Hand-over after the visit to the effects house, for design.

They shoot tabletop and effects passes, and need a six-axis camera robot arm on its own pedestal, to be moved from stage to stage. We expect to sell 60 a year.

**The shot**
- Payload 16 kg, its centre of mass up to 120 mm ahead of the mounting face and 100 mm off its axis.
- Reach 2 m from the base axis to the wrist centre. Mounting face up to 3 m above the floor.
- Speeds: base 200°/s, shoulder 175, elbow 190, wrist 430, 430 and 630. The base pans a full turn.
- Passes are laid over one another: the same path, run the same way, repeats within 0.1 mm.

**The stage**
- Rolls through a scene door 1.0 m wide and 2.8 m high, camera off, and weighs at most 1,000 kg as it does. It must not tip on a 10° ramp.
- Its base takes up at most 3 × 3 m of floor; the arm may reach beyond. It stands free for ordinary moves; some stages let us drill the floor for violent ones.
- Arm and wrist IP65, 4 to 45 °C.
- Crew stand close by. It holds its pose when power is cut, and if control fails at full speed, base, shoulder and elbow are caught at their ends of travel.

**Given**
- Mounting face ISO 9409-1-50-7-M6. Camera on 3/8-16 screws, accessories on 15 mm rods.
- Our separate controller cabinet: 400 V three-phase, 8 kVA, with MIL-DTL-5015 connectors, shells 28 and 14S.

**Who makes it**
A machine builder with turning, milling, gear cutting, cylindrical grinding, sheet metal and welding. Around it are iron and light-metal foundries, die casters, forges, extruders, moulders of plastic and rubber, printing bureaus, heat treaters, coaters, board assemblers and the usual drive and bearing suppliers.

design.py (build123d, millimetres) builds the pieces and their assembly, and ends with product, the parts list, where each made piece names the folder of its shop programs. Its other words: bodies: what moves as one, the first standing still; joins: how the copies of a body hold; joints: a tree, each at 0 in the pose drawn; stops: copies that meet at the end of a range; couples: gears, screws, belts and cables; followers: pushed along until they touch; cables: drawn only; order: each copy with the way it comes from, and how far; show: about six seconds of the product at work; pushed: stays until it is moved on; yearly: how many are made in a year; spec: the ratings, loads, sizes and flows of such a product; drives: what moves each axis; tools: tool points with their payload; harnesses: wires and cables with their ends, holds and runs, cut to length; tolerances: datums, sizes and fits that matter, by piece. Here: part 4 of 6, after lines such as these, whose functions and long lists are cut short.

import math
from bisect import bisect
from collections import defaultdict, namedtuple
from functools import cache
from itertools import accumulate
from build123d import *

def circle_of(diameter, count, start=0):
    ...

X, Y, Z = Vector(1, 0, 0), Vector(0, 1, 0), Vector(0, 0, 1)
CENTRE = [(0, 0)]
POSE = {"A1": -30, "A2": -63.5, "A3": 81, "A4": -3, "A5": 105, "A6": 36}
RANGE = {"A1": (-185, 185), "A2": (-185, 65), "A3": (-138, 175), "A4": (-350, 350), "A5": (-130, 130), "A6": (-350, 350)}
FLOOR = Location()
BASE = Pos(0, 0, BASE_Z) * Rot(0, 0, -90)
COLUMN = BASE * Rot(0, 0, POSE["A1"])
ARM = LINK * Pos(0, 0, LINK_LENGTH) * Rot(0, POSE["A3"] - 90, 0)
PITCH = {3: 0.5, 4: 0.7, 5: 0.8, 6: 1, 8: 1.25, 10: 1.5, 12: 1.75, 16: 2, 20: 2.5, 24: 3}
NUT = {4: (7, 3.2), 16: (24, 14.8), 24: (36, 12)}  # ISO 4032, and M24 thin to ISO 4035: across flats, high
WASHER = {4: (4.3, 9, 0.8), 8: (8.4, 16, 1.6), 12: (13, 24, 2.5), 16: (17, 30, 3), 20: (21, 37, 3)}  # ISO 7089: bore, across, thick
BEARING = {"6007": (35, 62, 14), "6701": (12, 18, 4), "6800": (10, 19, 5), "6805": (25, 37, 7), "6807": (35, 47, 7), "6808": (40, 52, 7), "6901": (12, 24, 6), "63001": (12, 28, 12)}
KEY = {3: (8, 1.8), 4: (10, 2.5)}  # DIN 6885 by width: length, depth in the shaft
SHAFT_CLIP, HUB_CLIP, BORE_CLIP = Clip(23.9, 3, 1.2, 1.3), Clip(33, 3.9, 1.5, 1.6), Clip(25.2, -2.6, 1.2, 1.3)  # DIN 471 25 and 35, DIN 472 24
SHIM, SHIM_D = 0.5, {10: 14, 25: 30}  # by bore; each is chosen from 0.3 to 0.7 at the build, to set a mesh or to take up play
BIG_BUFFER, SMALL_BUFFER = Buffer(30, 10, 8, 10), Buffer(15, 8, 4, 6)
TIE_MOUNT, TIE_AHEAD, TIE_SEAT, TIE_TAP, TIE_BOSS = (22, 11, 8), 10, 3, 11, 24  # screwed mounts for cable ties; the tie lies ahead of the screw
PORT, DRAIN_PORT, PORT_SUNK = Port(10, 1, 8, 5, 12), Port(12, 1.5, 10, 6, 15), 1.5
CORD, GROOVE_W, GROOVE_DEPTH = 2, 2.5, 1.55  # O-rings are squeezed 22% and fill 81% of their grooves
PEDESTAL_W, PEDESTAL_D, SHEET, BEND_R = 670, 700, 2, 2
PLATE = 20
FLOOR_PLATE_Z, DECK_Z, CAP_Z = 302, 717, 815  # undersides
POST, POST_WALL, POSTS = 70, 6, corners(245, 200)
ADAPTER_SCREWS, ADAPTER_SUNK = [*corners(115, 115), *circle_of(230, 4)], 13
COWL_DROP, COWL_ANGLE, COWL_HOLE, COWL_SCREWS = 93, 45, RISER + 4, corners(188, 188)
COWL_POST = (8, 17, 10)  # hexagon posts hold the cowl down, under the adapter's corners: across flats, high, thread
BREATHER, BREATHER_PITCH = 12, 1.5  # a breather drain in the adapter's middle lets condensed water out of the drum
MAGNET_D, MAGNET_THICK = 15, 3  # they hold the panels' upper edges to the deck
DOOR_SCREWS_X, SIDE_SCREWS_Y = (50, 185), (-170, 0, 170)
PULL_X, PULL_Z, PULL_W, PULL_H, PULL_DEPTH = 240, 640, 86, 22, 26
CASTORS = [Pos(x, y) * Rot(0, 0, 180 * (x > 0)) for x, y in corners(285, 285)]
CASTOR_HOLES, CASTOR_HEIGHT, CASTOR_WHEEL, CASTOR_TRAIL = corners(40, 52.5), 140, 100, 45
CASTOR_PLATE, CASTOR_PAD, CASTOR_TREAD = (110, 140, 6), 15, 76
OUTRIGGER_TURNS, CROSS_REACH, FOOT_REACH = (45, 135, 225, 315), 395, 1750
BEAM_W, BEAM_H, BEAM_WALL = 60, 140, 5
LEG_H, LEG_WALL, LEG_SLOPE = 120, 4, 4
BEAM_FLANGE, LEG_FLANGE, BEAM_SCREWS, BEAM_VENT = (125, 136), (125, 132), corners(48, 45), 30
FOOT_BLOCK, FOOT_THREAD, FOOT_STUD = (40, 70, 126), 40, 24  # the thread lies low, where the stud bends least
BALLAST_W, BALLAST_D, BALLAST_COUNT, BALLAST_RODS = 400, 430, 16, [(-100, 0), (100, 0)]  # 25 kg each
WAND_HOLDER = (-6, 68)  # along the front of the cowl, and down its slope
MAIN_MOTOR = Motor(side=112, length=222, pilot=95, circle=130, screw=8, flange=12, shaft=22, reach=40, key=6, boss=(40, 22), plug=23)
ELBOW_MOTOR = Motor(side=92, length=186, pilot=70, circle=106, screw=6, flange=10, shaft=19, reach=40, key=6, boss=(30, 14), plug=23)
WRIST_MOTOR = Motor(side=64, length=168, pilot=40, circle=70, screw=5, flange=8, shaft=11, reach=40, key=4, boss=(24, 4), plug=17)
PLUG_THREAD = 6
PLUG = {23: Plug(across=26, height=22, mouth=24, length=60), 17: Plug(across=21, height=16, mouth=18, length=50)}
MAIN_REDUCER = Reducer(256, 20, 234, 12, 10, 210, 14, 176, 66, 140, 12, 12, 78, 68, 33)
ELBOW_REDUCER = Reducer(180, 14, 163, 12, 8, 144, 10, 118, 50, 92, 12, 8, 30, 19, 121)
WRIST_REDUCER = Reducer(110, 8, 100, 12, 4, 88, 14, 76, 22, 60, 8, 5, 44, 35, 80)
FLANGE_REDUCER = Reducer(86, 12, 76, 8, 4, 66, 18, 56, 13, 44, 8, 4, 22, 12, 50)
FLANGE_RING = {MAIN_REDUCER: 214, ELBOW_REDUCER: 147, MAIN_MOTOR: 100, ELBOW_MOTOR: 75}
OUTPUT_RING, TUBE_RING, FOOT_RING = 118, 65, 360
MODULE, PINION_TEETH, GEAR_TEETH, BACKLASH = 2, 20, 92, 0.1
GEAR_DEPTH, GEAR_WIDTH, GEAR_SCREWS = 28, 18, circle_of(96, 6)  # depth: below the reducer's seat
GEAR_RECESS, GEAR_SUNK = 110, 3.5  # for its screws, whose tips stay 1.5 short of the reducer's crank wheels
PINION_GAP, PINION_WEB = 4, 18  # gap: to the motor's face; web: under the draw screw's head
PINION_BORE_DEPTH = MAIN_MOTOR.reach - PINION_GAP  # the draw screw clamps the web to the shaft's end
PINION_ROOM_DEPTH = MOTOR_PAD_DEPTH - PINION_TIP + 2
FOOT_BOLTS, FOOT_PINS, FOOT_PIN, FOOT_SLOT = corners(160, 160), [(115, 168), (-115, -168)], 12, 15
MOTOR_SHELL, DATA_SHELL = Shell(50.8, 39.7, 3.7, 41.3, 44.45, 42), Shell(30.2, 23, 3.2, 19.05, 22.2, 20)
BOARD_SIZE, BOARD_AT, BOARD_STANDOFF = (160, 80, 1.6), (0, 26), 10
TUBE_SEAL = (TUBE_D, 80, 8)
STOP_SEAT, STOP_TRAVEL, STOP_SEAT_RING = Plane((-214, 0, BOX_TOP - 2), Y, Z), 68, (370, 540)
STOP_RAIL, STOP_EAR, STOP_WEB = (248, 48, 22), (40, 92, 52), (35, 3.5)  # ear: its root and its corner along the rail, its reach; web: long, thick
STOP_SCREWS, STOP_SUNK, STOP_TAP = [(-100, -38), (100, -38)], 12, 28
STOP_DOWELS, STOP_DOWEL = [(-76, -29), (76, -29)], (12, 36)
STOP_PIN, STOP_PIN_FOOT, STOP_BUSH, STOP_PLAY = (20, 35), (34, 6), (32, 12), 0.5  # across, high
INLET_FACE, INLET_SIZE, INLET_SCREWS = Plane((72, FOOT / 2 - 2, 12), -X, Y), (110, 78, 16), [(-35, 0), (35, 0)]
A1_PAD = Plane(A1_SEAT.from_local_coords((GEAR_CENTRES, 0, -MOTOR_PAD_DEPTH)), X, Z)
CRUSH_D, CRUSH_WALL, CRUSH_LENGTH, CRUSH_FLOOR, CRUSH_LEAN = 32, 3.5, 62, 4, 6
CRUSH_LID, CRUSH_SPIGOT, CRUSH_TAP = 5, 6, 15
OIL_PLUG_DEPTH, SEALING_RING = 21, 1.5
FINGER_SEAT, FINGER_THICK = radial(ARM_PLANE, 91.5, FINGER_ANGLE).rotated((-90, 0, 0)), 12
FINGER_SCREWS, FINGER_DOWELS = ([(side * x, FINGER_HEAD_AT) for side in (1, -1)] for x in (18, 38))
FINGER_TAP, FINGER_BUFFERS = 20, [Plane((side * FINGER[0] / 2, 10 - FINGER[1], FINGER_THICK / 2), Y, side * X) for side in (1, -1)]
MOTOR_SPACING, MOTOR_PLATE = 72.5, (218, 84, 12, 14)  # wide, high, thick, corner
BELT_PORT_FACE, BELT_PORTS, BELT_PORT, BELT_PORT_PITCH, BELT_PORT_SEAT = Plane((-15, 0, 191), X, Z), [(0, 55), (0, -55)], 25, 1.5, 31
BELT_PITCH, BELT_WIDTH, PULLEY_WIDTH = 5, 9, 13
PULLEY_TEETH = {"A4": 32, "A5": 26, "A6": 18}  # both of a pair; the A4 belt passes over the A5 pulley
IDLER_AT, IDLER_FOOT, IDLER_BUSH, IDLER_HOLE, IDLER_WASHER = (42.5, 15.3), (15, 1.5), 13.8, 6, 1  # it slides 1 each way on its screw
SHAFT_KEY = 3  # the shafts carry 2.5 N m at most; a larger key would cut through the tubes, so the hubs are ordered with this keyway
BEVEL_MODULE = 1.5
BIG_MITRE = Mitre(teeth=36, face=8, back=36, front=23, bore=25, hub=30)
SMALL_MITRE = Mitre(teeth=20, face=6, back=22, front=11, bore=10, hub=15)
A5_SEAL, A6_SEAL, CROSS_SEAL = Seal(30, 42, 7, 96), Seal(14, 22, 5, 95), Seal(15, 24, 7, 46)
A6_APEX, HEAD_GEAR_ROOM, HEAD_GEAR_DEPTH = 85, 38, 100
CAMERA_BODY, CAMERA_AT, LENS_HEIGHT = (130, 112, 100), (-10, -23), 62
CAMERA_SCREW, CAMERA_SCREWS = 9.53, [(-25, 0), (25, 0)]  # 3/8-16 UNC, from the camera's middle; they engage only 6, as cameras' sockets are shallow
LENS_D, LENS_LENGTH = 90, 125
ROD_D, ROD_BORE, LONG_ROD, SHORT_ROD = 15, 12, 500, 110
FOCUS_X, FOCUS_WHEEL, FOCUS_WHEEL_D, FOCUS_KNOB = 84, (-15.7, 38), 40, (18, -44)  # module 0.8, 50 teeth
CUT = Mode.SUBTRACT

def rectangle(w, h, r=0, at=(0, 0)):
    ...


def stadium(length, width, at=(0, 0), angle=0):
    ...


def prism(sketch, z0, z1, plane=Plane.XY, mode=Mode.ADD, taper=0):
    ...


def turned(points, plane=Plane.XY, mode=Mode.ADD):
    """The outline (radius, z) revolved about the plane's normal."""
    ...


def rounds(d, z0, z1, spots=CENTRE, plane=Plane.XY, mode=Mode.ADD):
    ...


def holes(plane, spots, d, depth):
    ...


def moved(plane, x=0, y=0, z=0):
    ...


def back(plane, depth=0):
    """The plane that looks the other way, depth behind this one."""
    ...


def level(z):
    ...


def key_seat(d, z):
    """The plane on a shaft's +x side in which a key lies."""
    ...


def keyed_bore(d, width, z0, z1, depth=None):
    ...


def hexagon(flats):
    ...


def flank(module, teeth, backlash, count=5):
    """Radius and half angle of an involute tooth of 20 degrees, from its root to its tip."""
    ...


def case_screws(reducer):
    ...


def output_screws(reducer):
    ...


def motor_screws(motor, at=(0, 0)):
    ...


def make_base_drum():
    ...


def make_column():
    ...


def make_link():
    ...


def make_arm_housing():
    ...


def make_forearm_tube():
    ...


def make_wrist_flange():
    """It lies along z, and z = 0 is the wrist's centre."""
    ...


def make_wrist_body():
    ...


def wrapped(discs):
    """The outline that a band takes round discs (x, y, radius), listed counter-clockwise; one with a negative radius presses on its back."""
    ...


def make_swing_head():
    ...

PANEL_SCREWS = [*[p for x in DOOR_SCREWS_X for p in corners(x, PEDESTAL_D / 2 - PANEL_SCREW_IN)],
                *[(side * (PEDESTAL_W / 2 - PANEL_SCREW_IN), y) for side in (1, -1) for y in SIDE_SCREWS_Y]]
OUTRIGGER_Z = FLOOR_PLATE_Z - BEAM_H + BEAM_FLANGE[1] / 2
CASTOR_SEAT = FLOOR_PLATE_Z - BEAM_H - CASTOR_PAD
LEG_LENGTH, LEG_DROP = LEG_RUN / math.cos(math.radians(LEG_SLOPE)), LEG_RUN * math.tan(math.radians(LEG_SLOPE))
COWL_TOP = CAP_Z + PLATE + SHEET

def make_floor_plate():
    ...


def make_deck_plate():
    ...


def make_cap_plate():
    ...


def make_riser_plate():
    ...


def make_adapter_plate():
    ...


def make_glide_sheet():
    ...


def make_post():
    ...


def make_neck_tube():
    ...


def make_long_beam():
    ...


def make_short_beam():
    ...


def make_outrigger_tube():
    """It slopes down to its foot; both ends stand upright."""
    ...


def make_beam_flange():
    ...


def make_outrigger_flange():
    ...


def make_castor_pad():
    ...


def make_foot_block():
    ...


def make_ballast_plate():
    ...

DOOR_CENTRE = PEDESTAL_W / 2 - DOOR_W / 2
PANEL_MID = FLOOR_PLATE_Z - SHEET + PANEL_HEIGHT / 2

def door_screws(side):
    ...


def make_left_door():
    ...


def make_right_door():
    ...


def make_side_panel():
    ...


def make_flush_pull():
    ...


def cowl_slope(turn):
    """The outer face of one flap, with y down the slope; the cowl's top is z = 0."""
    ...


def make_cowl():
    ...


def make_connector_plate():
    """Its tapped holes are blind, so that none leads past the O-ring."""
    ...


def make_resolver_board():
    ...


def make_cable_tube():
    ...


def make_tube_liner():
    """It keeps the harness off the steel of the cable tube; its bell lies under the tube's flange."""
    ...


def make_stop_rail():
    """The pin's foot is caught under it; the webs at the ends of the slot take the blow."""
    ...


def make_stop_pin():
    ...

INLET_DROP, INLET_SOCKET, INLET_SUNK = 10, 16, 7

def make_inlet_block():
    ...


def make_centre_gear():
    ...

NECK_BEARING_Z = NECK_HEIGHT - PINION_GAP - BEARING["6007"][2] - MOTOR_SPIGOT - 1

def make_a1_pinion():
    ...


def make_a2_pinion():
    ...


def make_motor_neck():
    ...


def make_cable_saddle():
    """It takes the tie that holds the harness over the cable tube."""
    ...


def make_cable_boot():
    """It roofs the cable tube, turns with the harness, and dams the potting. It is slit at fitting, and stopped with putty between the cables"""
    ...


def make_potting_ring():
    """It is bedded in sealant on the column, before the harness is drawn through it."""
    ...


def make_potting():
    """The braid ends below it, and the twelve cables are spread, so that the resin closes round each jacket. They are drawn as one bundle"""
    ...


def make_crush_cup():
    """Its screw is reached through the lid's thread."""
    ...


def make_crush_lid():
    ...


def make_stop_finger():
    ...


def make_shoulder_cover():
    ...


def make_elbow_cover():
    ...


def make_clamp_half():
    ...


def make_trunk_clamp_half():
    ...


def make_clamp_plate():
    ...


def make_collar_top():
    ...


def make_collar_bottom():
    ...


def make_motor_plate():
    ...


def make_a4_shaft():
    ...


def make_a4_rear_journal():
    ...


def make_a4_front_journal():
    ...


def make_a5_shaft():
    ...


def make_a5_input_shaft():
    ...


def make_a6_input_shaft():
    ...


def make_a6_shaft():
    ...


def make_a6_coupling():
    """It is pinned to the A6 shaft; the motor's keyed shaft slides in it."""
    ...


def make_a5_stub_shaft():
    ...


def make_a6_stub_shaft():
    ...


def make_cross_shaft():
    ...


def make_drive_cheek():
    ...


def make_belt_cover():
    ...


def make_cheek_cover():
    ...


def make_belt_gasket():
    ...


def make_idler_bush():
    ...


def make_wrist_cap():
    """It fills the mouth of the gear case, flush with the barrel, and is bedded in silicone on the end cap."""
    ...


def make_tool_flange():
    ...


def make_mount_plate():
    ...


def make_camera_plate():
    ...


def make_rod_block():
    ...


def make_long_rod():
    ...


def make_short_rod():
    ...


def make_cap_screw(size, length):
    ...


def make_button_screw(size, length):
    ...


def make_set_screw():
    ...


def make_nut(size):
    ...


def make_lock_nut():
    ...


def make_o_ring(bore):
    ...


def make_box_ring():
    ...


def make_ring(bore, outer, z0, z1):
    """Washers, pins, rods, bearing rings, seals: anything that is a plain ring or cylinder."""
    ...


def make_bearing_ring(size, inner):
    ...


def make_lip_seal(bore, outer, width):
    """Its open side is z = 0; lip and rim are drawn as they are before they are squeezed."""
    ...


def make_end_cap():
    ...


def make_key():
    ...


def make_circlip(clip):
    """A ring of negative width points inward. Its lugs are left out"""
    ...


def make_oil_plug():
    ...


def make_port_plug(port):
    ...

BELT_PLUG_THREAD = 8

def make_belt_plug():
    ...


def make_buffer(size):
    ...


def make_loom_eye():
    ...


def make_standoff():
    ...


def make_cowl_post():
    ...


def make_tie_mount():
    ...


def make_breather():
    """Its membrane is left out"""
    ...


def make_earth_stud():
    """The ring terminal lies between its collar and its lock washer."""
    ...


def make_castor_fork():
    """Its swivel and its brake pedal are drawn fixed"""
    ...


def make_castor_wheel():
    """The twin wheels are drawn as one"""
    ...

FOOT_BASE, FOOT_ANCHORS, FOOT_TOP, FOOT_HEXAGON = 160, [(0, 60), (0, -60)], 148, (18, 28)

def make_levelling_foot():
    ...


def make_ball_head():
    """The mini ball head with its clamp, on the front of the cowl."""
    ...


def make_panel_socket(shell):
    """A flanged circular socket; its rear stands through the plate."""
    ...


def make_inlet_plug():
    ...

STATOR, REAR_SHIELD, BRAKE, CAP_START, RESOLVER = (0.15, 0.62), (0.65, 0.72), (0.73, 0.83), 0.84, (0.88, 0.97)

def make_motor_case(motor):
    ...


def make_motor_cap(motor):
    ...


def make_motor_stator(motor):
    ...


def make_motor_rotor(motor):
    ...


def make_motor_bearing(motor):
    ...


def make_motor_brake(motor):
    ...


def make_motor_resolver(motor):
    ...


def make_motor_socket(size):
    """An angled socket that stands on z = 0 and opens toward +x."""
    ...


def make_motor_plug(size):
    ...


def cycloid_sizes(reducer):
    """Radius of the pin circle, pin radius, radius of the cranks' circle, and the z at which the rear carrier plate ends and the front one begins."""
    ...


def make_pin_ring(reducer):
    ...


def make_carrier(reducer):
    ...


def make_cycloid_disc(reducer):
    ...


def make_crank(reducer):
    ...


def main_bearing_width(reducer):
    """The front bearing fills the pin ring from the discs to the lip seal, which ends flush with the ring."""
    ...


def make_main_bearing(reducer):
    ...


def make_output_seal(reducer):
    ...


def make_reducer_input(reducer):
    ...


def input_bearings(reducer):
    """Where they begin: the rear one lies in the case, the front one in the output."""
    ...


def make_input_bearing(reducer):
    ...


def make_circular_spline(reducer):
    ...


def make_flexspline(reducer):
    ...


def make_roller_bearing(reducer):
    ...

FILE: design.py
def make_mitre_gear(gear):
    """A bevel gear of 45 degrees; its cone's apex is the origin. Its Zerol teeth are drawn straight"""
    k = math.sqrt(0.5)
    cone = BEVEL_MODULE * gear.teeth * k
    toe = 1 - gear.face / cone
    spot = lambda r, a: Vector(r * math.cos(a) * k, r * math.sin(a), (2 * cone - r * math.cos(a)) * k)  # on the back cone
    side = flank(BEVEL_MODULE, gear.teeth / k, 0.3, 4)
    side = [(side[0][0] - 0.6, side[0][1]), *side[1:]]
    heel = [*[spot(r, -a) for r, a in side], *[spot(r, a) for r, a in side[::-1]]]
    root, rim = spot(cone - 1.25 * BEVEL_MODULE, 0), spot(cone - 2.6 * BEVEL_MODULE, 0)
    with BuildPart() as wheel:
        turned([(0, gear.front), (root.X * toe - 1, gear.front), (root.X * toe, root.Z * toe), (root.X, root.Z), (rim.X, rim.Z), (gear.hub / 2, rim.Z), (gear.hub / 2, gear.back), (0, gear.back)])
        with PolarLocations(0, gear.teeth):
            add(Solid.make_loft([Wire.make_polygon([p * f for p in heel]) for f in (toe, 0.999)], ruled=True))
        keyed_bore(gear.bore, SHAFT_KEY, 0, gear.back)
    return wheel.part


def pulley_tip(teeth):
    return teeth * BELT_PITCH / math.pi - 1.14


def make_pulley(teeth, bore, key, side):
    """It has one flange, at its rear (side 0) or its front (1), and its mate has the other. Over the free side, which is chamfered, the belt slides on."""
    tip, z = pulley_tip(teeth), side * (PULLEY_WIDTH - 1.5)
    with BuildPart() as pulley:
        rounds(tip, 0, PULLEY_WIDTH)
        chamfer(pulley.edges().filter_by(GeomType.CIRCLE), 1.5)
        rounds(3.3, 0, PULLEY_WIDTH, circle_of(tip - 1, teeth), mode=CUT)
        rounds(tip + 4, z, z + 1.5)
        keyed_bore(bore, key, 0, PULLEY_WIDTH)
    return pulley.part

def make_belt(teeth, centres, idlers):
    """The belt's back and land; its teeth are left out"""
    r, roller, back_thick, z = pulley_tip(teeth) / 2, BEARING["63001"][1] / 2, 1.7, (PULLEY_WIDTH - BELT_WIDTH) / 2
    with BuildPart() as belt:
        for out, mode in ((back_thick, Mode.ADD), (0, CUT)):
            prism(wrapped([(0, 0, r + out), (centres, 0, r + out), *[(*spot, out - back_thick - roller) for spot in idlers]]), z, z + BELT_WIDTH, mode=mode)
    return belt.part


def make_camera():
    length, width, height = CAMERA_BODY
    with BuildPart() as camera:
        prism(rectangle(width, height, 9, (0, height / 2)), -length / 2, length / 2, Plane.YZ)
        chamfer(camera.edges().group_by(Axis.X)[-1], 4)
        prism(rectangle(74, 84, 6, (0, height / 2)), -length / 2 - 40, -length / 2, Plane.YZ)  # battery plate
        rounds(72, 0, length / 2 + 8, [(0, LENS_HEIGHT)], Plane.YZ)
        for z in range(25, 80, 10):  # air vents
            prism(stadium(50, 4, (-20, z)), -width / 2, 2 - width / 2, Plane.XZ, CUT)
        holes(back(Plane.XY), CAMERA_SCREWS, CAMERA_SCREW, 10)
    return camera.part


def make_side_monitor():
    with BuildPart() as monitor:
        prism(rectangle(110, 84, 8), 0, 18)
        chamfer(monitor.edges().group_by(Axis.Z)[-1], 2)
        prism(rectangle(98, 72, 3), 17.5, 18, mode=CUT)
    return monitor.part


def make_lens():
    r, n = LENS_D / 2, LENS_LENGTH
    with BuildPart() as lens:
        turned([(0, 0), (32, 0), (32, 10), (r - 5, 14), (r - 5, 22), (r - 2, 22), (r - 2, 30), (r - 5, 30), (r - 5, 48), (r - 1, 48), (r - 1, 58), (r - 4, 58), (r - 4, n - 25),
                (r, n - 21), (r, n), (r - 3, n), (r - 3, n - 5), (29, n - 8), (27, n - 14), (0, n - 14)])
    return lens.part


def make_front_element():
    with BuildPart() as glass:
        turned([(0, 0), (26, 0), (26, 2), (14, 6, 40), (0, 7)])
    return glass.part


def make_camera_screw():
    with BuildPart() as screw:
        turned([(0, -12), (CAMERA_SCREW / 2, -12), (CAMERA_SCREW / 2, 0), (8, 0), (8, 4.5), (0, 4.5)])
        prism(hexagon(5), 1, 4.5, mode=CUT)
    return screw.part


def make_thumb_screw():
    with BuildPart() as screw:
        turned([(0, -11), (2.5, -11), (2.5, 0), (7, 0), (7, 7, 1), (0, 7)])
    return screw.part


def make_focus_motor():
    """It clamps on a rod along z. Its wheel and the lens's focus ring are drawn at their pitch circles, and stand still"""
    with BuildPart() as motor:
        prism(wrapped([(*FOCUS_KNOB, 22), (*FOCUS_WHEEL, 14)]), 0, 26)
        prism(Pos(34, 14) * Rot(0, 0, 112) * rectangle(92, 30, 6), 0, 40)
        prism(rectangle(40, 40), 0, 26, moved(Plane.XY, 18, 14))
        rounds(FOCUS_WHEEL_D, 26, 35, [FOCUS_WHEEL])
        rounds(30, 26, 36, [FOCUS_KNOB])
        rounds(ROD_D, 0, 40, mode=CUT)
    return motor.part


# ---- Layout: where each copy lies, what carries it, and the order in which it goes in

PIECES, SHAPES, PLACES, BODIES = {}, {}, defaultdict(list), defaultdict(list, pedestal=[])
JOINS, JOINTS, COUPLES, TIES = [], [], [], {}
BLACK, SATIN = "black paint", "#2a2a2e paint"


def made(name, make, material, finish):
    PIECES[name], SHAPES[name] = {"folder": make.__name__[5:], "material": material, "finish": finish}, make


def bought(name, sold_as, make, *sizes, **facts):
    PIECES[name], SHAPES[name] = {"bought": sold_as, **facts}, lambda: make(*sizes)


def copies(name):
    shape = SHAPES[name]()
    return [place * shape for place in PLACES[name]]


def fit(name, body, *places):
    names = [f"{name}-{len(PLACES[name]) + k + 1}" for k in range(len(places))]
    PLACES[name] += places
    BODIES[body] += names
    return names


def at(frame, x=0, y=0, z=0):
    return [round(v, 4) for v in (frame * Pos(x, y, z)).position]


def way(frame, x=0, y=0, z=1):
    return [round(v, 7) for v in (frame * Pos(x, y, z)).position - frame.position]


def on(frame, plane):
    return frame * plane.location


FLIP = Rot(180, 0, 0)


def put(names, frame=None, travel=60):
    """A step of the order: the copies come down the frame's z axis."""
    return {"put": names, "from": way(frame), "travel": travel} if frame else {"put": names}


def aside(name, steps, frame, travel):
    return [{"group": name, "steps": steps}, put(["@" + name], frame, travel)]


def threads(spots, size, z0, z1, male=False, pitch=None):
    return [{"male": male, "d": size, "pitch": pitch or PITCH[size], "from": [x, y, z0], "to": [x, y, z1]} for x, y in spots]


def screws(size, length, body, frame, spots, z=0, button=False, travel=0):
    """Cap screws are class 12.9, button screws 10.9; all are set in thread locker. Those that hold a reducer or the forearm engage 2.5 diameters or more
    of aluminium. In aluminium M4 is tightened to 3.5 N m, M5 to 6, M6 to 9 and M8 to 30. The foot's M20 are tightened to 300 N m; where the head bears
    on mild steel without a washer, M10 is tightened to 50 and M12 to 80; the others in iron and steel each to its class."""
    name = f"{'Button' if button else 'Cap'} screw M{size}x{length}"
    bought(name, f"ISO{7380 if button else 4762} M{size}x{length}", make_button_screw if button else make_cap_screw, size, length, finish="blackened steel")
    return put(fit(name, body, *[frame * Pos(x, y, z) for x, y in spots]), frame, travel or length + 2)


def washers(size, body, frame, spots, z=0, travel=10):
    bore, outer, thick = WASHER[size]
    bought(f"Washer M{size}", f"ISO7089 M{size}", make_ring, bore, outer, 0, thick)
    return put(fit(f"Washer M{size}", body, *[frame * Pos(x, y, z) for x, y in spots]), frame, travel)


def screws_on_washers(size, length, body, frame, spots, z=0):
    return [washers(size, body, frame, spots, z), screws(size, length, body, frame, spots, z + WASHER[size][2])]


def o_ring(bore, body, face):
    name = f"O-ring {bore}x{CORD}"
    bought(name, f"ORING {bore}x{CORD}", make_o_ring, bore, material="rubber NBR", finish="black rubber")
    return put(fit(name, body, face * Pos(0, 0, CORD / 2 - GROOVE_DEPTH)), face, 10)


def dowels(d, length, body, frame, spots, into):
    bought(f"Dowel {d}x{length}", f"ISO2338 {d}x{length}", make_ring, 0, d, 0, length)
    names = fit(f"Dowel {d}x{length}", body, *[frame * Pos(x, y, -length / 2) for x, y in spots])
    JOINS.extend([name, into, "press"] for name in names)
    return put(names, frame, length)


def bearing(size, frame, shaft_body, shaft_copy, housing_body, housing_copy=None, held="glue"):
    """Rings are set in retaining compound of medium strength, unless held says otherwise; one whose copy is not named is free to slide or turn."""
    for ring, inner in (("inner", True), ("outer", False)):
        bought(f"Bearing {size} {ring} ring", f"deep groove ball bearing {size}, sealed, {' x '.join(map(str, BEARING[size]))}", make_bearing_ring, size, inner, material="bearing steel", finish="bright steel")
    rings = fit(f"Bearing {size} inner ring", shaft_body, frame) + fit(f"Bearing {size} outer ring", housing_body, frame)
    JOINS.extend(join for join in ([rings[0], shaft_copy, held], [rings[1], housing_copy, "glue"]) if join[1])
    return rings


def shim(gear, body, apex, z, travel=20):
    """It comes from the gears' apex."""
    name = f"Shim {gear.bore}x{SHIM_D[gear.bore]}"
    bought(name, f"shim ring {gear.bore} x {SHIM_D[gear.bore]} x {SHIM}", make_ring, gear.bore + 0.1, SHIM_D[gear.bore], 0, SHIM, material="steel", finish="bright steel")
    return put(fit(name, body, apex * Pos(0, 0, z)), apex * FLIP, travel)


def port_plugs(body, frame, *planes, name="Grease plug"):
    return [put(fit(name, body, on(frame, plane.offset(-PORT_SUNK))), on(frame, plane), 15) for plane in planes]


def screwed_in(name, body, frame, planes):
    return [put(fit(name, body, on(frame, plane)), on(frame, plane), 20) for plane in planes]


def lip_seal(name, body, frame, seal, housing_copy, travel):
    """The frame's z points away from the grease."""
    names = fit(name, body, frame * Pos(0, 0, seal.at))
    JOINS.append([*names, housing_copy, "press"])
    return put(names, frame, travel)


def tie_mount(name, body, frame):
    TIES[name] = *fit("Tie mount", body, frame), frame
    return [put([TIES[name][0]], frame, 10), screws(4, 12, body, frame, CENTRE, TIE_SEAT, True)]


def key(body, frame, keyway, shaft_copy, out=0):
    """out: how far the key has to be carried along the shaft to reach its seat."""
    name, place = f"Key {SHAFT_KEY}x{KEY[SHAFT_KEY][0]}", on(frame, key_seat(*keyway))
    bought(name, f"parallel key DIN6885 A {SHAFT_KEY} x {SHAFT_KEY} x {KEY[SHAFT_KEY][0]}", make_key, material="steel C45", finish="bright steel")
    names = fit(name, body, place)
    JOINS.append([names[0], shaft_copy, "press"])
    return {"put": names, "path": [way(place, z=2.8), way(frame, z=out)]} if out else put(names, place, 8)


def hinge(name, parent, body, frame, limits=None):
    JOINTS.append({"name": name, "type": "hinge", "on": parent, "moves": body, "at": at(frame), "axis": way(frame), **({"range": limits} if limits else {})})


def axis(name, parent, body, frame):
    hinge(name, parent, body, frame, [limit - POSE[name] for limit in RANGE[name]])


def couple(follows, drive, follower, driver, **how):
    COUPLES.append({"follows": follows, "drive": drive, "between": [follower, driver], **how})


# Made pieces
for name, make in [("Floor plate", make_floor_plate), ("Deck plate", make_deck_plate), ("Cap plate", make_cap_plate), ("Post", make_post), ("Neck tube", make_neck_tube),
                   ("Riser plate", make_riser_plate), ("Adapter plate", make_adapter_plate), ("Ballast plate", make_ballast_plate), ("Beam flange", make_beam_flange),
                   ("Outrigger flange", make_outrigger_flange), ("Foot block", make_foot_block), ("Castor pad", make_castor_pad)]:
    made(name, make, "mild steel S235", BLACK)
for name, make in [("Long beam", make_long_beam), ("Short beam", make_short_beam), ("Outrigger tube", make_outrigger_tube)]:
    made(name, make, "structural steel S355", BLACK)
for name, make in [("Left door", make_left_door), ("Right door", make_right_door), ("Side panel", make_side_panel), ("Cowl", make_cowl), ("Clamp plate", make_clamp_plate)]:
    made(name, make, "steel DC01", SATIN)
made("Base drum", make_base_drum, "cast iron", BLACK)
made("Rotating column", make_column, "ductile iron", BLACK)
for name, make in [("Link arm", make_link), ("Arm housing", make_arm_housing), ("Forearm tube", make_forearm_tube), ("Wrist body", make_wrist_body), ("Swing head", make_swing_head)]:
    made(name, make, "aluminium A356", BLACK)  # solution treated and aged to T6 before they are machined
made("Wrist flange", make_wrist_flange, "aluminium 7075-T6", BLACK)
made("Crush cup", make_crush_cup, "aluminium 5052-H32", "black anodised")  # soft enough to fold without cracking
made("Crush lid", make_crush_lid, "aluminium 6061-T6", "black anodised")
made("Stop finger", make_stop_finger, "structural steel S355", "blackened steel")
made("Stop rail", make_stop_rail, "mild steel S235", "blackened steel")
for name, make in [("Motor neck", make_motor_neck), ("Motor plate", make_motor_plate), ("Drive cheek", make_drive_cheek), ("Connector plate", make_connector_plate)]:
    made(name, make, "aluminium 6061-T6", BLACK)
for name, make in [("Mount plate", make_mount_plate), ("Camera plate", make_camera_plate), ("Rod block", make_rod_block)]:
    made(name, make, "aluminium 6061-T6", "black anodised")
for name, make in [("Shoulder cover", make_shoulder_cover), ("Elbow cover", make_elbow_cover)]:
    made(name, make, "aluminium 5052-H32", BLACK)
made("Inlet block", make_inlet_block, "aluminium 6061-T6", "aluminium")
for name, make in [("Long rod", make_long_rod), ("Short rod", make_short_rod)]:
    made(name, make, "stainless steel 304", "stainless steel")
for name, make in [("Centre gear", make_centre_gear), ("A1 pinion", make_a1_pinion), ("A2 pinion", make_a2_pinion)]:
    made(name, make, "case-hardening steel 16MnCr5", "bright steel")
for name, make in [("A4 shaft", make_a4_shaft), ("A5 shaft", make_a5_shaft), ("A6 shaft", make_a6_shaft), ("A5 stub shaft", make_a5_stub_shaft),
                   ("A6 stub shaft", make_a6_stub_shaft), ("Cross shaft", make_cross_shaft), ("A6 coupling", make_a6_coupling), ("A4 rear journal", make_a4_rear_journal),
                   ("A4 front journal", make_a4_front_journal), ("A5 input shaft", make_a5_input_shaft), ("A6 input shaft", make_a6_input_shaft)]:
    made(name, make, "steel C45", "bright steel")
for name, make in [("Cable tube", make_cable_tube), ("Idler bush", make_idler_bush)]:
    made(name, make, "steel C45", "blackened steel")
for name, make in [("Tool flange", make_tool_flange), ("Stop pin", make_stop_pin)]:
    made(name, make, "alloy steel 42CrMo4", "blackened steel")
for name, make in [("Flush pull", make_flush_pull), ("Conduit clamp half", make_clamp_half), ("Cable saddle", make_cable_saddle), ("Collar top", make_collar_top),
                   ("Collar bottom", make_collar_bottom), ("Tube liner", make_tube_liner), ("Trunk clamp half", make_trunk_clamp_half), ("Potting ring", make_potting_ring)]:
    made(name, make, "PA12", "black plastic")
for name, make in [("Belt cover", make_belt_cover), ("Cheek cover", make_cheek_cover), ("Wrist cap", make_wrist_cap)]:
    made(name, make, "PA12", BLACK)
made("Glide sheet", make_glide_sheet, "acetal (POM)", "black plastic")
made("Cable boot", make_cable_boot, "rubber NBR", "black rubber")
made("Belt gasket", make_belt_gasket, "foam", "black rubber")
made("Resolver board", make_resolver_board, "FR4", "green plastic")

# Bought units
STEEL = {"material": "alloy steel", "finish": "bright steel"}
MOTORS = {"Main": (MAIN_MOTOR, "AC servo motor 112 square, 400 V, 3.5 kW, 12 N m, 36 N m peak, 5200 rpm, with resolver and 24 V holding brake 18 N m", 11000),
          "Elbow": (ELBOW_MOTOR, "AC servo motor 92 square, 400 V, 1.8 kW, 5.5 N m, 16 N m peak, 4500 rpm, with resolver and 24 V holding brake 8 N m", 6000),
          "Wrist": (WRIST_MOTOR, "AC servo motor 64 square, 400 V, 0.7 kW, 1.5 N m, 5 N m peak, 6000 rpm, with resolver and 24 V holding brake 2 N m", 2300)}
for kind, (motor, sold_as, grams) in MOTORS.items():
    for part, make, share, facts in [
            ("case", make_motor_case, 0.22, {"material": "aluminium", "finish": "grey paint" if kind == "Wrist" else BLACK}),
            ("end cap", make_motor_cap, 0.05, {"material": "aluminium", "finish": BLACK if kind == "Main" else "grey paint"}),
            ("stator", make_motor_stator, 0.31, {"material": "electrical steel", "finish": "copper"}),
            ("rotor", make_motor_rotor, 0.27, {**STEEL, **({"threads": threads(CENTRE, 8, motor.reach, motor.reach - 19)} if kind == "Main" else {})}),
            ("bearing", make_motor_bearing, 0.01, STEEL), ("brake", make_motor_brake, 0.09, {"material": "steel", "finish": "blackened steel"}),
            ("resolver", make_motor_resolver, 0.02, {"material": "electrical steel", "finish": "brass"})]:
        bought(f"{kind} motor {part}", sold_as, make, motor, grams=round(share * grams), **facts)
    plug = PLUG[motor.plug]
    bought(f"{kind} motor socket", sold_as, make_motor_socket, motor.plug, grams=round(0.01 * grams), material="zinc", finish="nickel",
           threads=[{"male": True, "d": plug.across - 4, "pitch": 1, "from": [plug.mouth - PLUG_THREAD, 0, plug.height], "to": [plug.mouth, 0, plug.height]}])
for size in PLUG:
    bought(f"Plug M{size}", f"circular plug M{size}, screened, with cable gland and an 8-pin power or a 9-pin signal insert", make_motor_plug, size, grams=4 * size, material="zinc", finish="nickel",
           threads=threads(CENTRE, PLUG[size].across - 4, -PLUG_THREAD, 0, pitch=1))

CYCLOIDS = {"Main": (MAIN_REDUCER, "two-stage cycloidal reducer, hollow, size 160, 33 to 1, 1570 N m, 3900 N m peak, main bearings 4000 N m", 21000),
            "Elbow": (ELBOW_REDUCER, "two-stage cycloidal reducer, size 60, 121 to 1, 600 N m, 1500 N m peak, main bearings 2000 N m", 8500)}
for kind, (reducer, sold_as, grams) in CYCLOIDS.items():
    for part, make, share, facts in [
            ("pin ring", make_pin_ring, 0.27, {"material": "ductile iron", "finish": BLACK}),
            ("carrier", make_carrier, 0.37, {**STEEL, "threads": threads(output_screws(reducer), reducer.out_screw, reducer.reach, reducer.reach - 1.6 * reducer.out_screw)}),
            ("cycloid disc", make_cycloid_disc, 0.1, STEEL), ("crank", make_crank, 0.012, STEEL), ("main bearing", make_main_bearing, 0.025, STEEL),
            ("lip seal", make_output_seal, 0.002, {"material": "rubber FKM", "finish": "black rubber"}),
            ("input gear", make_reducer_input, 0.048, {**STEEL, **({"threads": threads(GEAR_SCREWS, 6, -GEAR_DEPTH, 6 - GEAR_DEPTH)} if kind == "Main" else {})})]:
        bought(f"{kind} reducer {part}", sold_as, make, reducer, grams=round(share * grams), **facts)
WAVES = {"Wrist": (WRIST_REDUCER, "strain wave reducer, hollow unit 25, 80 to 1, 63 N m, with crossed roller bearing, two sealed input bearings and lip seal", 1400),
         "Flange": (FLANGE_REDUCER, "strain wave reducer, unit 20, 50 to 1, 25 N m, with crossed roller bearing, two sealed input bearings and lip seal", 750)}
for kind, (reducer, sold_as, grams) in WAVES.items():
    for part, make, share, facts in [
            ("circular spline", make_circular_spline, 0.42, {**STEEL, "finish": "blackened steel"}),
            ("flexspline", make_flexspline, 0.27, {**STEEL, "threads": threads(output_screws(reducer), reducer.out_screw, reducer.reach, reducer.reach - 2.5 * reducer.out_screw)}),
            ("crossed roller bearing", make_roller_bearing, 0.06, STEEL), ("input bearing", make_input_bearing, 0.015, STEEL), ("wave generator", make_reducer_input, 0.22, STEEL)]:
        bought(f"{kind} reducer {part}", sold_as, make, reducer, grams=round(share * grams), **facts)

for name, gear in (("Large", BIG_MITRE), ("Small", SMALL_MITRE)):
    bought(f"{name} bevel gear", f"Zerol mitre gear, module {BEVEL_MODULE}, {gear.teeth} teeth, hardened and ground, bore {gear.bore} with {SHAFT_KEY} mm keyway", make_mitre_gear, gear, **STEEL)
for name, bore, width, side in [("A4 motor pulley", WRIST_MOTOR.shaft, WRIST_MOTOR.key, 0), ("A4 pulley", 35, SHAFT_KEY, 1),
                                ("A5 motor pulley", WRIST_MOTOR.shaft, WRIST_MOTOR.key, 0), ("A5 pulley", 25, SHAFT_KEY, 1), ("A6 pulley", 10, SHAFT_KEY, 0)]:
    teeth = PULLEY_TEETH[name[:2]]
    bought(name, f"timing pulley HTD 5M, {teeth} teeth, 9 mm belt, one flange, bore {bore} with {width} mm keyway", make_pulley, teeth, bore, width, side, material="aluminium", finish="aluminium")
for name, length, centres, idlers in [("A4", 305, MOTOR_SPACING, []), ("A5", 275, MOTOR_SPACING, []), ("A6", 265, A6_APEX, [IDLER_AT])]:
    bought(f"{name} belt", f"timing belt HTD 5M, 9 wide, endless, {length} long", make_belt, PULLEY_TEETH[name], centres, idlers, material="rubber", finish="black rubber")
for name, standard, clip in [("Shaft circlip", "shaft circlip DIN 471 25", SHAFT_CLIP), ("Hub circlip", "shaft circlip DIN 471 35", HUB_CLIP), ("Bore circlip", "bore circlip DIN 472 24", BORE_CLIP)]:
    bought(name, f"{standard} x {clip.thick}, groove {clip.groove} x {clip.slot}", make_circlip, clip, material="spring steel", finish="blackened steel", flexible=True)
for name, size in [("Tube seal", TUBE_SEAL), ("A5 seal", A5_SEAL[:3]), ("A6 seal", A6_SEAL[:3]), ("Cross shaft seal", CROSS_SEAL[:3])]:
    bought(name, f"rotary shaft seal {' x '.join(map(str, size))}, FKM", make_lip_seal, *size, material="rubber FKM", finish="black rubber")
bought("Idler washer", "large washer ISO7093 M4, 12 x 1", make_ring, 4.3, 12, 0, IDLER_WASHER, material="steel", finish="zinc steel")

CASTOR = "twin-wheel swivel castor with total brake, top plate 140 x 110, 100 x 38 polyurethane wheels, 700 kg"
bought("Castor fork", CASTOR, make_castor_fork, material="steel", finish="zinc steel", grams=2200)
bought("Castor wheel", CASTOR, make_castor_wheel, material="polyurethane", finish="dark grey plastic", grams=1100)
bought("Levelling foot", "levelling foot M24 x 120, base 160 with two anchor holes and rubber pad, 3000 kg", make_levelling_foot, material="steel", finish="zinc steel",
       threads=threads(CENTRE, FOOT_STUD, FOOT_TOP, FOOT_HEXAGON[1], True))
bought("Nut M16", "ISO4032 M16", make_nut, 16)
bought("Thin nut M24", "ISO4035 M24", make_nut, FOOT_STUD)
bought("Cowl post", "hexagon post M5 x 17, male, steel", make_cowl_post, material="steel", finish="zinc steel", threads=threads(CENTRE, 5, -COWL_POST[2], 0, True))
bought("Breather", "breather drain M12x1.5 with its seal, IP66", make_breather, material="brass", finish="nickel", threads=threads(CENTRE, BREATHER, -10, 0, True, BREATHER_PITCH))
bought("Bonding screw M5x6", "ISO7380 M5x6", make_button_screw, 5, 6, finish="zinc steel")
bought("Tie mount", "screwed cable tie mount for M4, ties to 5 wide, polyamide", make_tie_mount, material="PA6", finish="black plastic")
bought("Potting", "two-part polyurethane cable resin, Shore A 70, 75 ml", make_potting, material="polyurethane", finish="black rubber")
bought("Lock nut M4", "ISO10511 M4", make_lock_nut)
bought("Panel magnet", f"MAGNET {MAGNET_D}x{MAGNET_THICK}", make_ring, 0, MAGNET_D, 0, MAGNET_THICK)
BALLAST_ROD = BALLAST_COUNT * PLATE + 40
bought("Ballast rod", f"ROD M16x{BALLAST_ROD}", make_ring, 0, 16, -BALLAST_ROD, 0)
bought("Set screw M8x12", "ISO4026 M8x12", make_set_screw, finish="blackened steel")  # they close the holes for the lifting eyes and the jacking screws
bought("Ball head", "mini ball head with clamp, M6", make_ball_head, material="aluminium", finish=BLACK, threads=threads(CENTRE, 6, 0, 10))
bought("Wrist end cap", "sealing end cap 72 x 9, NBR on steel", make_end_cap, material="steel", finish="black rubber", grams=45)
bought("Oil plug", "screw plug DIN908 M12x1.5, magnetic", make_oil_plug, material="steel", finish="zinc steel", threads=threads(CENTRE, 12, -12, 0, True, 1.5))
bought("Sealing ring", "flat sealing ring DIN 7603 12 x 16 x 1.5, copper, for M12", make_ring, 12.2, 16, 0, SEALING_RING, material="copper", finish="copper")
bought("Box O-ring", "O-ring 200 x 2, NBR", make_box_ring, material="rubber NBR", finish="black rubber")
for name, size, grams in (("A2 buffer", BIG_BUFFER, 35), ("Small buffer", SMALL_BUFFER, 4)):
    bought(name, f"stop buffer {size.d} x {size.high} with M{size.stud} x {size.length} stud, polyurethane", make_buffer, size, material="polyurethane", finish="black rubber",
           grams=grams, threads=threads(CENTRE, size.stud, -size.length, 0, True))
bought("Stop bush", f"buffer bush {STOP_PIN[0]} x {STOP_BUSH[0]} x {STOP_BUSH[1]}, polyurethane", make_ring, STOP_PIN[0], STOP_BUSH[0], 0, STOP_BUSH[1], material="polyurethane", finish="black rubber")
for name, size in (("Grease plug", PORT), ("A1 drain plug", DRAIN_PORT)):
    bought(name, f"taper screw plug DIN906 M{size.d}x{size.pitch}, steel, hexagon socket {size.key}", make_port_plug, size, material="steel", finish="blackened steel",
           threads=threads(CENTRE, size.d, -size.length, 0, True, size.pitch))
bought("Belt port plug", "blanking plug M25x1.5 with its seal, polyamide, IP68", make_belt_plug, material="PA6", finish="black plastic",
       threads=threads(CENTRE, BELT_PORT, -BELT_PLUG_THREAD, 0, True, BELT_PORT_PITCH))
bought("Loom eye", "eye bolt M6", make_loom_eye, material="steel", finish="zinc steel", threads=threads(CENTRE, 6, -9, 0, True))
bought("Board standoff", "hexagon standoff M3 x 10, male and female", make_standoff, material="brass", finish="brass",
       threads=threads(CENTRE, 3, -5, 0, True) + threads(CENTRE, 3, BOARD_STANDOFF, BOARD_STANDOFF - 7))
bought("Earth stud", "earth stud M5 with toothed lock washer and nut", make_earth_stud, material="brass", finish="brass", threads=threads(CENTRE, 5, -5, 0, True))
bought("Motor socket", "flanged circular socket MIL-DTL-5015, shell 28, 37 contacts, 500 V 13 A, with flange gasket", make_panel_socket, MOTOR_SHELL,
       material="zinc", finish="nickel", grams=180)
bought("Data socket", "flanged circular socket MIL-DTL-5015, shell 14S, 6 contacts, with flange gasket", make_panel_socket, DATA_SHELL,
       material="zinc", finish="nickel", grams=50)
# The inlet serves the camera's accessories; the wires on its inner side are left out
bought("Loom plug", "circular bulkhead connector M16 with plug", make_inlet_plug, material="brass", finish="nickel", grams=120, threads=threads(CENTRE, INLET_SOCKET, -INLET_SIZE[2], 0, True, 1.5))
CAMERA = "cinema camera with side monitor and prime lens"
bought("Camera", CAMERA, make_camera, material="aluminium", finish=BLACK, grams=2300, threads=threads(CAMERA_SCREWS, CAMERA_SCREW, 0, 10, pitch=1.588))
bought("Camera monitor", CAMERA, make_side_monitor, material="aluminium", finish="light grey paint", grams=250)
bought("Lens", CAMERA, make_lens, material="aluminium", finish=BLACK, grams=1000)
bought("Lens front element", CAMERA, make_front_element, material="glass", finish="clear", grams=30)
bought("Camera screw", "camera screw 3/8-16 x 12", make_camera_screw, material="stainless steel", finish="stainless steel", threads=threads(CENTRE, CAMERA_SCREW, -12, 0, True, 1.588))
bought("Thumb screw", "thumb screw M5 x 11", make_thumb_screw, material="stainless steel", finish="stainless steel", threads=threads(CENTRE, 5, -11, 0, True))
bought("Focus motor", "lens focus motor with 15 mm rod clamp", make_focus_motor, material="aluminium", finish=BLACK, grams=350)
PIECES["Floor plate"]["threads"] = threads(BALLAST_RODS, 16, 0, PLATE)

SOCKETS = {}  # (axis, "power" or "signal"): the frame of the socket's mouth, its size, its body and its copy
STATORS = {}

def servo(name, kind, body, frame, swivel=0, turn=0):
    """One motor; its sockets stand on the frame's +x side and open toward the shaft, turned by swivel."""
    motor = MOTORS[kind][0]
    names = [n for part in ("case", "end cap", "stator", "brake", "resolver") for n in fit(f"{kind} motor {part}", body, frame)]
    names += fit(f"{kind} motor bearing", body, frame * Pos(0, 0, -4), frame * Pos(0, 0, -motor.length * REAR_SHIELD[0] - 1))
    names += fit(f"{kind} motor rotor", f"{name} rotor", frame * Rot(0, 0, turn))
    STATORS[name], plug = [names[2], names[-1]], PLUG[motor.plug]
    for lead, side in (("power", -1), ("signal", 1)):
        y, share = (0, CAP_START + 0.085 * side) if swivel else (side * (plug.across / 2 + 2), 0.92 if kind == "Wrist" else 0.76)
        stand = on(frame, Plane((motor.side / 2, y, -share * motor.length), Z, X)) * Rot(0, 0, swivel)
        names += fit(f"{kind} motor socket", body, stand)
        SOCKETS[name, lead] = on(stand, Plane((plug.mouth, 0, plug.height), Y, X)), motor.plug, body, names[-1]
    return names


def cycloid(kind, case_body, output_body, input_body, frame, turn=0, input_turn=0):
    """One cycloidal reducer: its copies, with the carrier first and the input last."""
    reducer, name = CYCLOIDS[kind][0], f"{kind} reducer "
    _, _, cranks, low, high = cycloid_sizes(reducer)
    output, width = frame * Rot(0, 0, turn), main_bearing_width(reducer)
    return [*fit(name + "carrier", output_body, output), *fit(name + "pin ring", case_body, frame),
            *fit(name + "main bearing", case_body, frame * Pos(0, 0, low - width), frame * Pos(0, 0, high)),
            *fit(name + "lip seal", case_body, frame * Pos(0, 0, high + width)),
            *fit(name + "cycloid disc", output_body, output * Pos(0, 0, low + 1), output * Pos(0, 0, (low + high) / 2 + 0.5)),
            *fit(name + "crank", output_body, *[output * Pos(*p) for p in circle_of(2 * cranks, 3, 60)]),
            *fit(name + "input gear", input_body, frame * Rot(0, 0, input_turn))]


def strain_wave(kind, case_body, output_body, input_body, frame, output, wave):
    """One strain wave unit: its copies, with the output first and the input last. Its input bearings carry the shaft in its hub, and locate it."""
    name, (rear, front) = f"{kind} reducer ", input_bearings(WAVES[kind][0])
    return [*fit(name + "flexspline", output_body, output), *fit(name + "circular spline", case_body, frame), *fit(name + "crossed roller bearing", case_body, frame),
            *fit(name + "input bearing", case_body, frame * Pos(0, 0, rear)), *fit(name + "input bearing", output_body, output * Pos(0, 0, front)),
            *fit(name + "wave generator", input_body, wave)]


def turn_between(frame, other):
    """The angle about the frame's z from its x to the other frame's x."""
    x = Vector(way(other, 1, 0, 0))
    return math.degrees(math.atan2(x.dot(Vector(way(frame, 0, 1, 0))), x.dot(Vector(way(frame, 1, 0, 0)))))


def bonded(name, body, frame, seat_copy):
    """A hub, bush or boot that is glued in its place: metal with retaining compound. A hub's torque goes through its key."""
    names = fit(name, body, frame)
    JOINS.append([names[0], seat_copy, "glue"])
    return names


def diagonal(turn, radius, z=OUTRIGGER_Z):
    """On the line of an outrigger: z outward, y up."""
    return on(Rot(0, 0, turn), Plane((radius, 0, z), Y, X))


def cross_steps(floor, under):
    """The beams under the floor plate, their flanges, and the castors' pads under both; MAG fillet welds."""
    P, height = "pedestal", FLOOR_PLATE_Z - BEAM_H / 2
    long = fit("Long beam", P, diagonal(OUTRIGGER_TURNS[0], -CROSS_REACH, height))
    short = fit("Short beam", P, *[diagonal(turn, BEAM_W / 2, height) for turn in OUTRIGGER_TURNS[1::2]])
    ends, beams = [diagonal(turn, CROSS_REACH) for turn in OUTRIGGER_TURNS], (*long, short[0], *long, short[1])
    flanges, pads = fit("Beam flange", P, *ends), fit("Castor pad", P, *[castor * Pos(0, 0, CASTOR_SEAT) for castor in CASTORS])
    JOINS.extend([*pair, "weld"] for pair in [*[(beam, floor) for beam in long + short], *[(beam, *long) for beam in short], *zip(flanges, beams), *zip(pads, beams), *zip(pads, flanges)])
    return [put(long, under), put(short, under), *[put([flange], end) for flange, end in zip(flanges, ends)], put(pads, under)]


def outrigger_steps(turn):
    """Tube, flange and block are joined by MAG fillet welds. The nut locks the foot from below."""
    P, face, foot = "pedestal", diagonal(turn, CROSS_REACH + PLATE), Rot(0, 0, turn) * Pos(FOOT_REACH, 0)
    low = OUTRIGGER_Z - LEG_DROP - FOOT_BLOCK[2] / 2
    flange, tube = fit("Outrigger flange", P, face), fit("Outrigger tube", P, face * Pos(0, 0, PLATE) * Rot(LEG_SLOPE, 0, 0))
    block = fit("Foot block", P, foot * Pos(0, 0, low))
    JOINS.extend([*tube, end, "weld"] for end in flange + block)
    stud = [put(fit("Levelling foot", P, foot)), put(fit("Thin nut M24", P, foot * Pos(0, 0, low - NUT[FOOT_STUD][1])), FLOOR, 90)]
    leg = [put(flange), put(tube, face), put(block, face), *aside(f"foot {turn}", stud, FLIP, 80)]
    return [*aside(f"outrigger {turn}", leg, face, 60), *screws_on_washers(12, 40, P, face, BEAM_SCREWS, PLATE)]


def pedestal_steps():
    P, under = "pedestal", Pos(0, 0, FLOOR_PLATE_Z) * FLIP
    top = FLOOR_PLATE_Z + PLATE
    floor, posts = fit("Floor plate", P, Pos(0, 0, FLOOR_PLATE_Z)), fit("Post", P, *[Pos(x, y, top) for x, y in POSTS])
    deck, neck, cap = fit("Deck plate", P, Pos(0, 0, DECK_Z)), fit("Neck tube", P, Pos(0, 0, DECK_Z + PLATE)), fit("Cap plate", P, Pos(0, 0, CAP_Z))
    JOINS.extend([[post, plate, "weld"] for post in posts for plate in floor + deck] + [[*neck, plate, "weld"] for plate in deck + cap])  # MAG fillet welds
    steps = [put(floor), put(posts, FLOOR), put(deck, FLOOR), put(neck, FLOOR), put(cap, FLOOR), *cross_steps(*floor, under)]
    for k, castor in enumerate(CASTORS, 1):
        plate = castor * Pos(0, 0, CASTOR_SEAT)
        axle = on(plate, Plane((CASTOR_TRAIL, 0, CASTOR_WHEEL / 2 - CASTOR_HEIGHT), X, Y))
        steps += [put(fit("Castor fork", P, plate) + fit("Castor wheel", f"castor {k}", axle), under), screws(10, 20, P, plate * FLIP, CASTOR_HOLES, CASTOR_PLATE[2])]
        hinge(f"castor {k}", P, f"castor {k}", axle)
    steps += [step for turn in OUTRIGGER_TURNS for step in outrigger_steps(turn)]
    steps.append(put(fit("Ballast rod", P, *[Pos(*p, FLOOR_PLATE_Z + BALLAST_ROD + 2) for p in BALLAST_RODS]), under, BALLAST_ROD))
    steps += [put(fit("Ballast plate", P, Pos(0, 0, top + k * PLATE)), Rot(90, 0, 0), 600) for k in range(BALLAST_COUNT)]
    stack = top + BALLAST_COUNT * PLATE
    steps += [washers(16, P, FLOOR, BALLAST_RODS, stack, 30), put(fit("Nut M16", P, *[Pos(*p, stack + WASHER[16][2]) for p in BALLAST_RODS]), FLOOR, 30)]
    slope = Pos(0, 0, COWL_TOP) * cowl_slope(180) * Pos(*WAND_HOLDER)
    steps += aside("cowl", [put(fit("Cowl", P, Pos(0, 0, COWL_TOP))), put(fit("Ball head", P, slope), slope), screws(6, 10, P, slope * FLIP, CENTRE, SHEET, True)], FLOOR, 120)
    adapter, glide = fit("Adapter plate", P, BASE * Pos(0, 0, -PLATE)), fit("Glide sheet", P, BASE)
    JOINS.append([*glide, *adapter, "rests"])
    return steps + [put(fit("Cowl post", P, *[Pos(*p, COWL_TOP) for p in COWL_SCREWS]), FLOOR, 12), put(fit("Riser plate", P, Pos(0, 0, CAP_Z + PLATE)), FLOOR),
                    *aside("adapter", [put(adapter), put(fit("Breather", P, BASE * Pos(0, 0, -PLATE) * FLIP), under, 12)], FLOOR, 60), screws(12, 45, P, BASE, ADAPTER_SCREWS, -ADAPTER_SUNK),
                    dowels(FOOT_PIN, 36, P, BASE, FOOT_PINS, *adapter), o_ring(FOOT_RING, P, BASE), put(glide, FLOOR)]


def hung_panel(name, face, screws_x):
    """A panel, and a magnet on the deck's edge above each of its screws."""
    magnets = fit("Panel magnet", "pedestal", *[face * Pos(x, DECK_Z + PLATE / 2 - PANEL_MID, SHEET) for x in screws_x])
    sheet = fit(name, "pedestal", face)
    JOINS.extend(join for magnet in magnets for join in ([magnet, "Deck plate-1", "glue"], [magnet, *sheet, "magnet"]))
    return [put(magnets, face * FLIP, 30), put(sheet, face * FLIP)]


def panel_steps():
    """The doors have no hinges: each is drawn off by its pull, once its two screws are out."""
    steps = [step for turn in (0, 180) for step in hung_panel("Side panel", on(Rot(0, 0, turn), Plane((PEDESTAL_W / 2, 0, PANEL_MID), -Y, -X)), SIDE_SCREWS_Y)]
    for turn in (0, 180):
        for name, hand in (("Left door", 1), ("Right door", -1)):
            leaf = on(Rot(0, 0, turn), Plane((-hand * DOOR_CENTRE, -PEDESTAL_D / 2, PANEL_MID), -X, Y))
            door_steps = hung_panel(name, leaf, door_screws(hand))
            pull = fit("Flush pull", "pedestal", leaf * Pos(hand * (PULL_X - DOOR_CENTRE), PULL_Z - PANEL_MID))
            JOINS.append([*pull, *door_steps[-1]["put"], "snap"])
            steps += [*door_steps, put(pull, leaf * FLIP, 25)]
    return steps + [screws(6, 12, "pedestal", Pos(0, 0, FLOOR_PLATE_Z) * FLIP, PANEL_SCREWS, SHEET, True)]


def spur_joint(name, seat_frame, output_body, output_frame):
    """The reducer of A1 or A2 with its centre gear, screwed to the column. Grease is pumped through the gear rooms of A1 to A3 from one plug to the other."""
    unit = cycloid("Main", "column", output_body, f"{name} input", seat_frame, turn_between(seat_frame, output_frame))
    face = seat_frame * Pos(0, 0, -GEAR_DEPTH) * FLIP
    gear = fit("Centre gear", f"{name} input", face)
    hinge(f"{name} input", "column", f"{name} input", seat_frame)
    couple(f"{name} input", name, unit[-1], unit[0], ratio=MAIN_REDUCER.ratio * (1 if name == "A1" else -1), unit=True)
    return [o_ring(FLANGE_RING[MAIN_REDUCER], "column", seat_frame),
            *aside(f"{name} reducer", [put(unit), put(gear, face), screws(6, 20, f"{name} input", face, GEAR_SCREWS, GEAR_WIDTH - GEAR_SUNK, True)], seat_frame, 120),
            screws(10, 35, "column", seat_frame, case_screws(MAIN_REDUCER), MAIN_REDUCER.thick)]


def main_motor(name, gear_copy, seat_frame, pad, height, swivel):
    """The motor of A1 or A2 with its pinion; the pad's x points to the side with the sockets."""
    frame, body = pad * Pos(0, 0, height) * FLIP, f"{name} rotor"
    turn = turn_between(frame, seat_frame) + 180 / PINION_TEETH
    sleeve = frame * Rot(0, 0, turn) * Pos(0, 0, PINION_GAP)
    gear = fit(f"{name} pinion", body, sleeve)
    hinge(body, "column", body, frame)
    couple(body, f"{name} input", gear[0], gear_copy, ratio=-GEAR_TEETH / PINION_TEETH)
    steps = [put(gear)]
    if height:
        neck = fit("Motor neck", "column", on(COLUMN, A1_PAD))
        steps += [put(bearing("6007", sleeve * Pos(0, 0, NECK_BEARING_Z), body, gear[0], "column", neck[0], "press"), pad, 80), put(neck, pad, 100),
                  o_ring(FLANGE_RING[MAIN_MOTOR], "column", pad * Pos(0, 0, height))]
    steps += [put(servo(name, "Main", "column", frame, swivel, turn), pad), screws(8, 30, body, sleeve, CENTRE, PINION_BORE_DEPTH + PINION_WEB)]
    group, lowered = aside(f"{name} motor", steps, pad, 100)
    if height:  # it comes in from behind, under the A2 stop's lug
        lowered = {"put": lowered["put"], "path": [way(pad, z=PINION_ROOM_DEPTH), way(COLUMN, -120, 0, 0)]}
    return [o_ring(FLANGE_RING[MAIN_MOTOR], "column", pad), group, lowered, screws(8, 100 if height else 25, "column", pad, motor_screws(MAIN_MOTOR), height + MAIN_MOTOR.flange)]


def stop_steps():
    P, rail = "pedestal", on(BASE, STOP_SEAT)
    pin = fit("Stop pin", "stop pin", rail)
    bush = bonded("Stop bush", "stop pin", rail * Pos(0, 0, STOP_RAIL[2] + STOP_PLAY), *pin)
    JOINTS.append({"name": "stop pin", "type": "slide", "on": P, "moves": "stop pin", "at": at(rail), "axis": way(rail, 1, 0, 0), "range": [-STOP_TRAVEL, STOP_TRAVEL]})
    return [put(pin, rail), put(fit("Stop rail", P, rail), rail), screws(12, 35, P, rail, STOP_SCREWS, STOP_RAIL[2] - STOP_SUNK),
            dowels(*STOP_DOWEL, P, rail, STOP_DOWELS, "Base drum-1"), put(bush, rail, 20)]


def crush_steps(stop):
    C, seat_frame = "column", on(COLUMN, stop)
    cup, top = fit("Crush cup", C, seat_frame), seat_frame * Pos(0, 0, CRUSH_LENGTH)
    return [put(cup, seat_frame, 10), screws(8, 16, C, seat_frame, CENTRE, CRUSH_FLOOR, True, CRUSH_LENGTH + 14), put(bonded("Crush lid", C, top, *cup), top, 10),
            *screwed_in("A2 buffer", C, top, [level(CRUSH_LID)])]


def finger_steps():
    seat_frame, (d, length) = on(ARM, FINGER_SEAT), STOP_DOWEL
    return [put(fit("Stop finger", "arm", seat_frame), seat_frame, 20), screws(8, 30, "arm", seat_frame, FINGER_SCREWS, FINGER_THICK),
            dowels(d, length, "arm", seat_frame * Pos(0, 0, FINGER_THICK - length / 2), FINGER_DOWELS, "Arm housing-1"), *screwed_in("Small buffer", "arm", seat_frame, FINGER_BUFFERS)]
